We supply consumables to biology and water-testing laboratories, which must clear fine particles from small water-based samples before analysis or culture.
We need a single-use syringe filter: it goes on a filled syringe, and clean liquid leaves at its far end.

1. Volume is 5 million a year, counting all the filter grades that will share this body. It is a cheap throwaway, so cost per piece matters a great deal.
2. It stops particles over 0.45 µm. Samples are aqueous, pH 5 to 7.5, without solvents. Dissolved proteins must pass.
3. It clears 80 mL of lightly cloudy sample, with at least 4 cm² of filter area.
4. After a following push of air, no more than 130 µL of sample stays behind.
5. It works at 6 bar at room temperature and does not burst below 10 bar. Hot samples, up to 90 °C, are pushed at 2 bar at most.
6. Inlet: female Luer lock to ISO 594. Socket mouth 4.270 to 4.315 mm, 6% taper, at least 7.5 mm deep. Thread right-hand, two starts, lead 5 mm, 7.73 to 7.83 mm across. The syringe's collar is 8.0 mm inside, with thread crests at 7.0 mm.
7. Outlet: male Luer slip to ISO 594. Tip 3.925 to 3.990 mm, 6% taper, at least 7.5 mm long. It must also reach 9 mm into vials with a 6 mm mouth.
8. It seals on the syringe with a twist of 120 N·mm or less, by gloved fingers.
9. It fits our pack: 40 mm across and 28 mm long at most. Mass is 6 g at most, to limit plastic waste.
10. Users tell the filter grade by colour at a glance. No pigment or glue may touch the sample.
11. It is delivered sterile in a single pack, to an assurance level of one in a million.

## Design

**What 6 bar does to a small disc**

The pressure acts on the inlet side out to the joint between the body's halves. With that joint at 14.15 mm radius, the halves are pushed apart by 0.6 MPa × π × 14.15² = 377 N. This load, the 130 µL limit and the 6 g limit settle most of the body. The Luer faces are given.

**How much filter area**

A 22.6 mm circle would just give 4 cm². I take 25 mm, which gives 4.9 cm², because a clogging filter needs reserve.

The pack would allow more. The rim takes 10 mm of diameter, so a 40 mm body could hold a 30 mm circle. But the membrane's pores would then hold about 59 µL, the outlet grooves about 62 µL and the bore 27 µL. That is 148 µL, over the limit. I keep 25 mm and put a coarse prefilter ahead of the membrane, where the air push can empty it.

The membrane is cellulose acetate, 0.45 µm, 28 × 0.12 mm. It binds little protein and suits the pH range. Nylon binds protein. Polyethersulfone would also do, but its wider pH range is not needed. The prefilter is melt-blown polypropylene (PP), 26 × 0.2 mm. Both are bought as plain punched discs.

**Carrying the membrane and draining it**

The outlet half supports the membrane on concentric ribs at 1 mm pitch. The grooves are 0.5 mm wide and 0.2 mm deep, and eight drains 0.8 mm wide lead to the port. A separate support mesh would add a piece.

Over the central well, 3 mm across, the membrane would hang free. A bar 0.5 mm wide crosses it between the drains and cuts the largest free span to about 1.3 mm.

Trapped liquid is about 27 µL in the bore, 43 µL in the grooves, drains and well, and 491 mm² × 0.12 mm × 70% porosity = 41 µL in the membrane: 111 µL in all. Grooves 0.4 mm deep would bring this to about 150 µL.

The inlet half has ten ring grooves, 0.6 mm wide and 0.3 mm deep, and eight channels that spread the liquid. A cross at the foot of the socket splits the jet from the syringe. Its top lies 9.1 mm below the mouth, and a syringe tip goes in 6.5 mm at most.

**Keeping liquid from going round the membrane**

The simplest seal is to pinch the membrane's edge between the halves. A flat land does this and squeezes the 0.12 mm disc by 0.04 mm. At 6 bar, however, I estimate that the land lifts by 0.036 mm, which leaves almost no squeeze. So the membrane is also heat-sealed to the outlet half: a bead 0.1 mm high, just outside the open circle, is melted into its pores. Pressure pushes this seal shut.

The prefilter ends inside the land and is squeezed by its own ledge, by 0.06 mm. It takes no part in the membrane's seal.

**Closing the body**

Screwed halves would need a thread and a gasket. A ring moulded round loose halves could clamp them, but its melt would meet an open joint. I weld the halves ultrasonically with a shear joint. The inlet's spigot is 0.2 mm a side larger than the outlet's seat and melts into it over a height of 0.8 mm. The weld's shear stress is 377 / (2π × 14.15 × 0.8) = 5.3 MPa.

A pilot with 0.05 mm of play a side centres the halves and keeps flash off the discs. The flanges stay 0.5 mm apart, so the land reaches the membrane before they can touch. The weld displaces about 13 mm³ of plastic, and this gap holds 94 mm³.

**Plates and plastic**

Both halves are natural, gamma-stable medical PP. Polystyrene softens too near 90 °C. Polycarbonate would bear the heat but costs more.

The plates are about 2.5 mm thick at the outermost groove and grow to 2.7 mm (inlet) and 3.1 mm (outlet) near the middle. With the rim taken as clamped, the bending stress is 0.75 × 0.6 × (14.15 / 2.5)² = 14 MPa, against a yield of about 28 MPa. Another millimetre on both plates would add 1.1 g and break the mass limit.

**Colour and grip in one ring**

Pigment in either half would touch the sample, and a printed band would not help to hold the rim. A snapped-on ring could turn under the fingers. I mould a blue PP ring round the welded rim. It fuses to both flanges, stays out of the liquid and holds the rim a second time. Another grade needs only another colour here.

The ring is 35 mm across. At 120 N·mm each of two fingers pushes sideways with 120 / 35 = 3.4 N, which at a friction of 0.3 takes a pinch of about 11 N. The ring's rear lip fills a 1 mm step in the outlet half, whose plate is only 1.6 mm thick there, under the edge of the membrane's seat. For 1.6 mm alone the clamped-rim sum would give 35 MPa, over yield; the lip has to make up the thickness. That takes a bond that carries the bending, which isn't shown yet: sections and pull tests of first shots must prove it.

**The two Luer ends**

The socket is 4.30 mm at the mouth, in a 6.2 mm neck. The thread's crests are 7.78 mm across, so they overlap the collar's crests by 0.39 mm a side.

The spout's cone is 8 mm long with a 3.96 mm tip. The cone alone is too short for the vials, so it stands on a 5 mm stem. The spout enters a 6 mm mouth by about 10.5 mm before the fillet at its foot touches.

**Moulding 5 million a year**

Both halves and the ring are injection moulded, the halves in many cavities.
- **Outlet half:** a straight pull. The whole cone lies in one mould half, so no seam crosses the seal.
- **Inlet half:** two splits form the neck and thread, and one pin forms the socket, again without a seam. The thread ribs run out on flats with 3° of draft, so the splits can leave.
- **Ring:** moulded with the housing as an insert. The steel shuts on the housing's two faces, and the stem and thread crests centre it.

The gates of the halves sit on the flanges, under the ring. The Luer cones need closer limits than general moulding, so their steel is lapped to size after first shots and lots are gauged.

**Order of assembly**

1. Set the inlet half neck down in a clean room and lay in the prefilter.
2. Heat-seal the membrane into the outlet half.
3. Turn the outlet half over onto the inlet half and weld until the land bears on the membrane.
4. Mould the ring round the housing.
5. Leak-test, pack and irradiate.

**Check against the brief**

1. Volume: the processes suit 5 million a year. Cost: not costed; the price per piece, with the thick plates' cooling time, has to be worked out before moulds are ordered.
2. Retention, pH and protein: met by the choice of membrane; retention to be tested on finished filters.
3. Area: met, 4.9 cm². The 80 mL: to be tested.
4. Liquid left behind: 111 µL by calculation, to be tested. It counts on the air clearing the inlet grooves and the prefilter, which alone fills up to 98 µL.
5. Pressure: not shown, either for work at 6 bar or for the 10 bar burst limit. If the ring's lip bonds fully, the plates see about 14 MPa at 6 bar and 24 MPa at 10 bar, under yield. But I estimate about 30 MPa in the notch at the weld's root, so PP yields there locally, and 10 bar scales this to 50 MPa. The root has to be reshaped, or shown to hold by a calculation that includes yielding, and then burst-tested on irradiated filters. For hot samples I estimate 3 bar at 100 °C, also to be tested.
6. Inlet: socket met, with a mouth of 4.270 to 4.315 mm after tolerance and 9.1 mm of free depth. Thread: 7.78 mm nominal; its ±0.05 mm is to be gauged on first shots.
7. Outlet: met. Tip 3.925 to 3.990 mm, cone 8 mm, reach 10.5 mm.
8. Twist: estimated at 100 N·mm, to be tested. The ring's smooth side will need a firmer pinch with wet gloves.
9. Size and mass: met. 35 mm across, 24.7 mm long, and 5.9 cm³ of PP at 0.905 g/cm³ plus the discs makes 5.4 g.
10. Colour: met. Only unpigmented pieces touch the sample, and there is no glue.
11. Sterility: to be validated.

Two limits belong in the instructions. Syringes under 10 mL can exceed 6 bar by hand. Pulling the plunger back lifts the membrane; the inlet ribs, 0.05 mm above the prefilter, only limit that lift. The thick plates also cost cooling time, which I accept for their strength.

design.py (build123d, millimetres) builds the pieces and their assembly, and ends with product, the parts list, where each made piece names the folder of its shop programs. Its other words: joins: how the copies of a body hold; order: each copy with the way it comes from, and how far; stands: false if it is held, hung or bolted down; yearly: how many are made in a year; spec: the ratings, loads, sizes and flows of such a product; tolerances: datums, sizes and fits that matter, by piece.

FILE: design.py
"""Single-use syringe filter: two welded PP halves hold a prefilter and a heat-sealed membrane, and a ring is moulded round them."""
from math import atan2, cos, degrees, radians, sin, tan

from build123d import *


# Each piece has its axis along z, inlet up; the membrane lies on z = 0.
DRAFT, RIM_DRAFT = 1, 5

# Discs: the prefilter ends inside the land that presses on the membrane
MEMBRANE_D, MEMBRANE_T = 28, 0.12
PREFILTER_D, PREFILTER_T = 26, 0.2
DISC_PLAY = 0.15  # a side: the membrane in the outlet's seat, the prefilter in the inlet's pocket
STACK = MEMBRANE_T + PREFILTER_T

# Flow field of both halves
OPEN_D, GROOVE_PITCH = 25, 1
FLANK, ROOT_ROUND = 0.15, 0.15  # section of the grooves
CHANNELS, CHANNEL_W = 8, 0.8

# Rim, going outward: bead, land, shear weld, flanges
BEAD_R, BEAD_W, BEAD_H = 12.85, 0.6, 0.1  # a hot die melts it into the membrane's pores
PREFILTER_PINCH, MEMBRANE_PINCH = 0.06, 0.04  # the weld sinks until the land bears on the membrane
PILOT_PLAY, PILOT_CHAMFER = 0.05, 0.3  # the pilot centres the halves and keeps flash off the discs
WELD_Z, WELD_DEPTH, WELD_BITE = 1.4, 0.85, 0.2  # top, depth and radial interference of the shear joint
FLANGE_D, FLANGE_GAP = 32.6, 0.5  # the gap takes the weld's flash, and the ring fills the rest
INLET_ROUND, OUTLET_ROUND = 0.4, 1.2  # outer edges of the flanges
POCKET_R, SEAT_R = PREFILTER_D / 2 + DISC_PLAY, MEMBRANE_D / 2 + DISC_PLAY
LEDGE_Z, LAND_Z = STACK - PREFILTER_PINCH, MEMBRANE_T - MEMBRANE_PINCH
SPIGOT_R, JOINT_Z = SEAT_R + WELD_BITE, WELD_Z + FLANGE_GAP

# Inlet half, with an ISO 594 female Luer lock
LUER_TAPER = 0.06
SOCKET_D, SOCKET_ROUND = 4.3, 0.5
NECK_D, NECK_H, NECK_FILLET = 6.2, 7.5, 1
THREAD_D, THREAD_LEAD, THREAD_STARTS = 7.78, 5, 2
THREAD_BASE, THREAD_CREST, THREAD_DROP = 1.2, 0.4, 1.6
THREAD_FLATS, FLAT_DRAFT, RUN_OUT = 6.1, 3, 27  # RUN_OUT: degrees at each end of a rib that lie straight
INLET_GROOVES, INLET_GROOVE_W, FACE_SLOPE = 10, 0.6, 1.5
INLET_WALL = 2.4
INLET_RIB_H, RIB_GAP = 0.3, 0.05
CROSS_W, CROSS_H = 0.7, 0.8
INLET_RIB_Z = STACK + RIB_GAP
CEILING_Z = INLET_RIB_Z + INLET_RIB_H
FACE_Z = CEILING_Z + INLET_WALL
MOUTH_Z = FACE_Z + NECK_H

# Outlet half, with an ISO 594 male Luer slip
TIP_D, CONE_L, TIP_ROUND = 3.96, 8, 0.3
STEM_D, SPOUT_L, STEM_FILLET = 5, 11.5, 1.5
BORE_D, BORE_DRAFT = 1.7, 0.5
OUTLET_GROOVES, OUTLET_GROOVE_W, OUTLET_RIB_H = 11, 0.5, 0.2
BRIDGE_L, BRIDGE_W, BRIDGE_H = 3.4, 0.5, 0.6
OUTLET_WALL, BACK_SLOPE = 2.4, 4
BACK_STEP, STEP_ROUND = 1, 0.4  # the ring's rear lip fills this step
BACK_Z = -OUTLET_RIB_H - OUTLET_WALL
FLANGE_Z = BACK_Z + BACK_STEP
TIP_Z = BACK_Z - SPOUT_L
SHOULDER_Z = TIP_Z + CONE_L

# Ring
RING_D, RING_OPENING, RING_SIDE = 35, 27, 4.2
RING_LIP, RING_BEVEL, RING_ROUND, LIP_DRAFT, SIDE_DRAFT = 1.2, 1, 0.3, 3, 0.6
RING_TOP = FACE_Z + RING_LIP
RING_PARTING = RING_TOP - RING_BEVEL - RING_SIDE
REAR_BEVEL = RING_PARTING - BACK_Z


def lean(height, angle=DRAFT):
    return height * tan(radians(angle))


def crown(r):
    """The point of the inlet's slightly conical face at radius r."""
    return r, FACE_Z + lean(FLANGE_D / 2 - r, FACE_SLOPE)


def trough(width, depth):
    return (-width / 2, 0), (width / 2, 0), (width / 2 - FLANK, depth), (FLANK - width / 2, depth)


def flow_field(grooves, width, depth):
    """Ring grooves, radial channels and the well in the middle, from z = 0 up to depth."""
    radii = [(OPEN_D - width) / 2 - k * GROOVE_PITCH for k in range(grooves)]
    well = OPEN_D / 2 - grooves * GROOVE_PITCH
    with BuildPart(mode=Mode.PRIVATE) as field:
        with BuildSketch(Plane.XZ):
            Polygon((0, 0), (well, 0), (well - FLANK, depth), (0, depth), align=None)
            with Locations([(r, 0) for r in radii]):
                Polygon(*trough(width, depth), align=None)
            fillet(vertices().group_by(Axis.Y)[-1].sort_by(Axis.X)[1:], ROOT_ROUND)
        revolve(axis=Axis.Z)
        for k in range(CHANNELS // 2):
            with BuildSketch(Plane.XZ.rotated((0, 0, k * 360 / CHANNELS))):
                Polygon(*trough(CHANNEL_W, depth), align=None)
            extrude(amount=radii[0], both=True)
    return field.part


def thread_rib():
    """Half a turn of the right-hand lock thread, rooted in the neck. Its ends run out along y on two flats, free of undercut."""
    height, z = (THREAD_D - NECK_D) / 2, MOUTH_Z - THREAD_DROP
    rise = THREAD_LEAD * (180 - 2 * RUN_OUT) / 360
    corners = [(-height / 10, -THREAD_BASE / 2), (0, -THREAD_BASE / 2), (height, -THREAD_CREST / 2)]
    corners += [(x, -y) for x, y in reversed(corners)]
    with BuildPart(mode=Mode.PRIVATE) as rib:
        with BuildSketch(Plane.XZ.rotated((0, 0, RUN_OUT))):
            with Locations((NECK_D / 2, z)):
                Polygon(*corners, align=None)
        sweep(path=Pos(0, 0, z) * Rot(Z=RUN_OUT) * Edge.make_helix(THREAD_LEAD, rise, NECK_D / 2), is_frenet=True)
        extrude(faces().filter_by(GeomType.PLANE), amount=NECK_D / 2, dir=(0, -1, 0))
        with BuildSketch():
            Trapezoid(THREAD_FLATS, THREAD_D, 90 - FLAT_DRAFT, align=(Align.CENTER, Align.MIN))
        extrude(amount=MOUTH_Z, mode=Mode.INTERSECT)
    return rib.part


def make_inlet_half():
    foot = SOCKET_D / 2 - LUER_TAPER / 2 * (MOUTH_Z - CEILING_Z)
    pilot, root = SEAT_R - PILOT_PLAY, WELD_Z - WELD_DEPTH
    with BuildPart() as inlet:
        with BuildSketch(Plane.XZ) as profile:
            Polygon((0, INLET_RIB_Z), (OPEN_D / 2, INLET_RIB_Z), (OPEN_D / 2 + lean(INLET_RIB_Z - LEDGE_Z, RIM_DRAFT), LEDGE_Z),
                    (POCKET_R, LEDGE_Z), (POCKET_R + lean(LEDGE_Z - LAND_Z, RIM_DRAFT), LAND_Z),
                    (pilot - PILOT_CHAMFER, LAND_Z), (pilot, LAND_Z + PILOT_CHAMFER), (pilot, root),
                    (SPIGOT_R, root + SPIGOT_R - pilot), (SPIGOT_R, JOINT_Z),
                    (FLANGE_D / 2, JOINT_Z), crown(FLANGE_D / 2 - lean(FACE_Z - JOINT_Z)), crown(NECK_D / 2),
                    (NECK_D / 2, MOUTH_Z), (SOCKET_D / 2, MOUTH_Z), (foot, CEILING_Z), (0, CEILING_Z), align=None)
            for corner, radius in (crown(FLANGE_D / 2), INLET_ROUND), (crown(NECK_D / 2), NECK_FILLET), ((SOCKET_D / 2, MOUTH_Z), SOCKET_ROUND):
                fillet(profile.vertices().sort_by_distance(corner)[0], radius)
        revolve(axis=Axis.Z)
        with Locations((0, 0, INLET_RIB_Z)):
            add(flow_field(INLET_GROOVES, INLET_GROOVE_W, INLET_RIB_H), mode=Mode.SUBTRACT)
        # Cross that splits the jet
        with BuildSketch(Plane.XY.offset(CEILING_Z)):
            for turn in (0, 90):
                Rectangle(SOCKET_D, CROSS_W, rotation=turn)
        extrude(amount=CROSS_H, taper=RIM_DRAFT)
        with PolarLocations(0, THREAD_STARTS):
            add(thread_rib())
    return inlet.part


def make_outlet_half():
    floor, step = -OUTLET_RIB_H, RING_OPENING / 2 + lean(BACK_STEP, RIM_DRAFT)
    port = BORE_D / 2 - lean(floor - TIP_Z, BORE_DRAFT)
    root = BACK_Z - lean((RING_OPENING - STEM_D) / 2, BACK_SLOPE)
    with BuildPart() as outlet:
        with BuildSketch(Plane.XZ) as profile:
            with BuildLine():
                bead = ThreePointArc((BEAD_R - BEAD_W / 2, 0), (BEAD_R, BEAD_H), (BEAD_R + BEAD_W / 2, 0))
                Polyline(bead @ 1, (SEAT_R, 0), (SEAT_R, WELD_Z),
                         (FLANGE_D / 2, WELD_Z), (FLANGE_D / 2 - lean(WELD_Z - FLANGE_Z), FLANGE_Z),
                         (step, FLANGE_Z), (RING_OPENING / 2, BACK_Z), (STEM_D / 2, root),
                         (STEM_D / 2 - lean(root - SHOULDER_Z), SHOULDER_Z), ((TIP_D + LUER_TAPER * CONE_L) / 2, SHOULDER_Z),
                         (TIP_D / 2, TIP_Z), (BORE_D / 2, TIP_Z), (port, floor), (0, floor), (0, 0), bead @ 0)
            make_face()
            for corner, radius in [((SEAT_R, 0), ROOT_ROUND), ((FLANGE_D / 2, FLANGE_Z), OUTLET_ROUND), ((step, FLANGE_Z), STEP_ROUND),
                                   ((STEM_D / 2, root), STEM_FILLET), ((TIP_D / 2, TIP_Z), TIP_ROUND)]:
                fillet(profile.vertices().sort_by_distance(corner)[0], radius)
        revolve(axis=Axis.Z)
        add(flow_field(OUTLET_GROOVES, OUTLET_GROOVE_W, OUTLET_RIB_H), rotation=(180, 0, 0), mode=Mode.SUBTRACT)
        # Bridge that keeps the membrane out of the port, set between the drains
        with BuildSketch(Plane.XY.offset(floor)) as bridge:
            Rectangle(BRIDGE_L, BRIDGE_W, rotation=180 / CHANNELS)
        extrude(amount=OUTLET_RIB_H, taper=RIM_DRAFT)
        extrude(bridge.sketch, amount=-BRIDGE_H, taper=RIM_DRAFT)
    return outlet.part


def disc(diameter, thickness):
    # Drawn as sold, with its edge unsqueezed
    with BuildPart() as sheet:
        with BuildSketch():
            Circle(diameter / 2)
        extrude(amount=thickness)
    return sheet.part


def make_membrane():
    return disc(MEMBRANE_D, MEMBRANE_T)


def make_prefilter():
    return disc(PREFILTER_D, PREFILTER_T)


def make_ring():
    outer, inner, flange = RING_D / 2, RING_OPENING / 2, FLANGE_D / 2
    step = inner + lean(BACK_STEP, RIM_DRAFT)
    with BuildPart() as ring:
        with BuildSketch(Plane.XZ) as profile:
            Polygon((inner, BACK_Z), (outer - REAR_BEVEL, BACK_Z), (outer, RING_PARTING),  # rear lip and bevel
                    (outer - lean(RING_SIDE, SIDE_DRAFT), RING_TOP - RING_BEVEL), (outer - RING_BEVEL, RING_TOP),
                    (inner, RING_TOP), crown(inner - lean(RING_LIP, LIP_DRAFT)),
                    crown(flange - lean(FACE_Z - JOINT_Z)), (flange, JOINT_Z), (SPIGOT_R, JOINT_Z), (SPIGOT_R, WELD_Z),
                    (flange, WELD_Z), (flange - lean(WELD_Z - FLANGE_Z), FLANGE_Z), (step, FLANGE_Z), align=None)
            for corner, radius in [((inner, RING_TOP), RING_ROUND), (crown(flange), INLET_ROUND),
                                   ((flange, FLANGE_Z), OUTLET_ROUND), ((step, FLANGE_Z), STEP_ROUND)]:
                fillet(profile.vertices().sort_by_distance(corner)[0], radius)
        revolve(axis=Axis.Z)
    return ring.part


HEADING, SPIN = 24, -95
REST_R = RING_D / 2 - REAR_BEVEL
TILT = degrees(atan2(BACK_Z - TIP_Z, REST_R - TIP_D / 2))
LIFT = REST_R * sin(radians(TILT)) - BACK_Z * cos(radians(TILT))
POSE = Pos(0, 0, LIFT) * Rot(Z=HEADING) * Rot(Y=-TILT) * Rot(Z=SPIN)


def posed(x, y, z):
    return (POSE * Pos(x, y, z)).position


UP = posed(0, 0, 1) - posed(0, 0, 0)
GRIP = {"grip": "Ring-1", "at": posed(RING_D / 2, 0, RING_PARTING + RING_SIDE / 2)}

if __name__ == "__main__":
    assembly = Compound(children=[
        POSE * make_outlet_half(),  # Outlet half-1
        POSE * make_membrane(),  # Membrane-1
        POSE * Pos(0, 0, MEMBRANE_T) * make_prefilter(),  # Prefilter-1
        POSE * make_inlet_half(),  # Inlet half-1
        POSE * make_ring(),  # Ring-1
    ])

product = {
    "name": "Single-use syringe filter, CA 0.45 um, 30 mm",
    "yearly": 5000000,
    "pieces": {
        "Outlet half": {"folder": "outlet_half", "material": "PP medical", "finish": "clear"},
        "Membrane": {"bought": "cellulose acetate filter membrane 0.45 um, disc 28 x 0.12", "material": "cellulose acetate",
                     "finish": "white plastic", "grams": 0.03},
        "Prefilter": {"bought": "PP microfibre prefilter, disc 26 x 0.2", "material": "PP felt",  # melt-blown web
                      "finish": "white plastic", "grams": 0.02},
        "Inlet half": {"folder": "inlet_half", "material": "PP medical", "finish": "clear"},
        "Ring": {"folder": "ring", "material": "PP medical", "finish": "#0062c4 plastic"},
    },
    "joins": [["Membrane-1", "Outlet half-1", "weld"],  # heat seal; the bead is drawn unmelted
              ["Inlet half-1", "Outlet half-1", "weld"],  # ultrasonic shear joint, drawn unmelted
              ["Ring-1", "Inlet half-1", "overmould"], ["Ring-1", "Outlet half-1", "overmould"]],
    "order": [{"put": ["Inlet half-1"]},  # neck down, so that the prefilter lies in its pocket
              {"put": ["Prefilter-1"], "from": -UP, "travel": 10},
              {"group": "sealed outlet", "steps": [{"put": ["Outlet half-1"]}, {"put": ["Membrane-1"], "from": UP, "travel": 10}]},
              {"put": ["@sealed outlet"], "from": -UP, "travel": 10},
              {"put": ["Ring-1"], "from": UP, "travel": 10}],  # has no way in: it is injected round the welded housing
    "stands": False,  # in use it hangs on the syringe
    "tolerances": {  # the ISO 594 Luer cones, the shear joint's two diameters, the prefilter's ledge
        "Inlet half": {"datums": [[POCKET_R + 0.3, 0, LAND_Z]],
                       "features": [{"at": [0, SOCKET_D / 2 - LUER_TAPER / 2 * 4, MOUTH_Z - 4], "size": [-0.03, 0.015], "ra": 0.4},
                                    {"at": [0, SPIGOT_R, WELD_Z], "size": [-0.04, 0.04]},
                                    {"at": [BEAD_R, 0, LEDGE_Z], "place": 0.02}]},
        "Outlet half": {"datums": [[POCKET_R + 0.3, 0, 0]],
                        "features": [{"at": [TIP_D / 2 + LUER_TAPER / 2, 0, TIP_Z + 1], "size": [-0.035, 0.03], "ra": 0.4},
                                     {"at": [0, SEAT_R, WELD_Z / 2], "size": [-0.04, 0.04]}]},
    },
    "spec": {
        "mates": [["Inlet half-1", "luer female lock"], ["Outlet half-1", "luer male"]],
        "wetted": ["Inlet half-1", "Prefilter-1", "Membrane-1", "Outlet half-1"],
        "meets": ["water"], "range_c": [4, 100], "bar": 6, "grams": 5.4,  # two separate limits: 6 bar at room temperature, 3 bar at 100 C
        "loads": [{"in": "Inlet half-1", "bar": 6}, {"in": "Outlet half-1", "bar": 6}],  # the outlet takes it through the membrane
        "flows": [{"of": "water", "bar": 6, "in": posed(0, 0, MOUTH_Z - 1), "out": posed(0, 0, TIP_Z + 1)}],
        "acts": [  # the curves are estimates; syringe and hub are other ware
            {"act": "lift", "mate": "bench", "from": 0, "to": 30, **GRIP, "by": ["weight"],  # it only lies on the bench
             "curve": [[0, 0.05], [30, 0.05]], "source": "worked"},
            {"act": "luer lock", "mate": "luer lock syringe", "from": 0, "to": 180, **GRIP, "hold": "syringe barrel",
             "by": ["thread ribs in the syringe's collar", "wedging of the 6% socket"],
             "curve": [[0, 2], [90, 5], [140, 10], [160, 45], [180, 100]], "source": "worked"},
            {"act": "luer slip", "mate": "needle hub", "from": 0, "to": 5.8, **GRIP, "hold": "needle hub",
             "by": ["wedging of the 6% spout"], "curve": [[0, 0], [5.5, 0.5], [5.65, 12], [5.8, 25]], "source": "worked"},
            {"act": "syringe plunger", "mate": "10 ml syringe", "from": 0, "to": 60, "grip": "syringe plunger", "hold": "syringe barrel",
             "by": ["back pressure"], "curve": [[0, 0], [2, 8], [6, 20], [35, 26], [55, 38], [60, 45]], "source": "worked"},
            {"act": "luer slip off", "mate": "needle hub", "from": 5.8, "to": 0, **GRIP, "hold": "needle hub",
             "by": ["friction of the wedged spout"], "curve": [[5.8, 18], [5.65, 9], [5.5, 0.5], [0, 0]], "source": "worked"},
            {"act": "luer lock off", "mate": "luer lock syringe", "from": 180, "to": 0, **GRIP, "hold": "syringe barrel",
             "by": ["friction of the wedged socket"], "curve": [[180, 65], [165, 25], [140, 6], [0, 2]], "source": "worked"},
        ],
    },
}
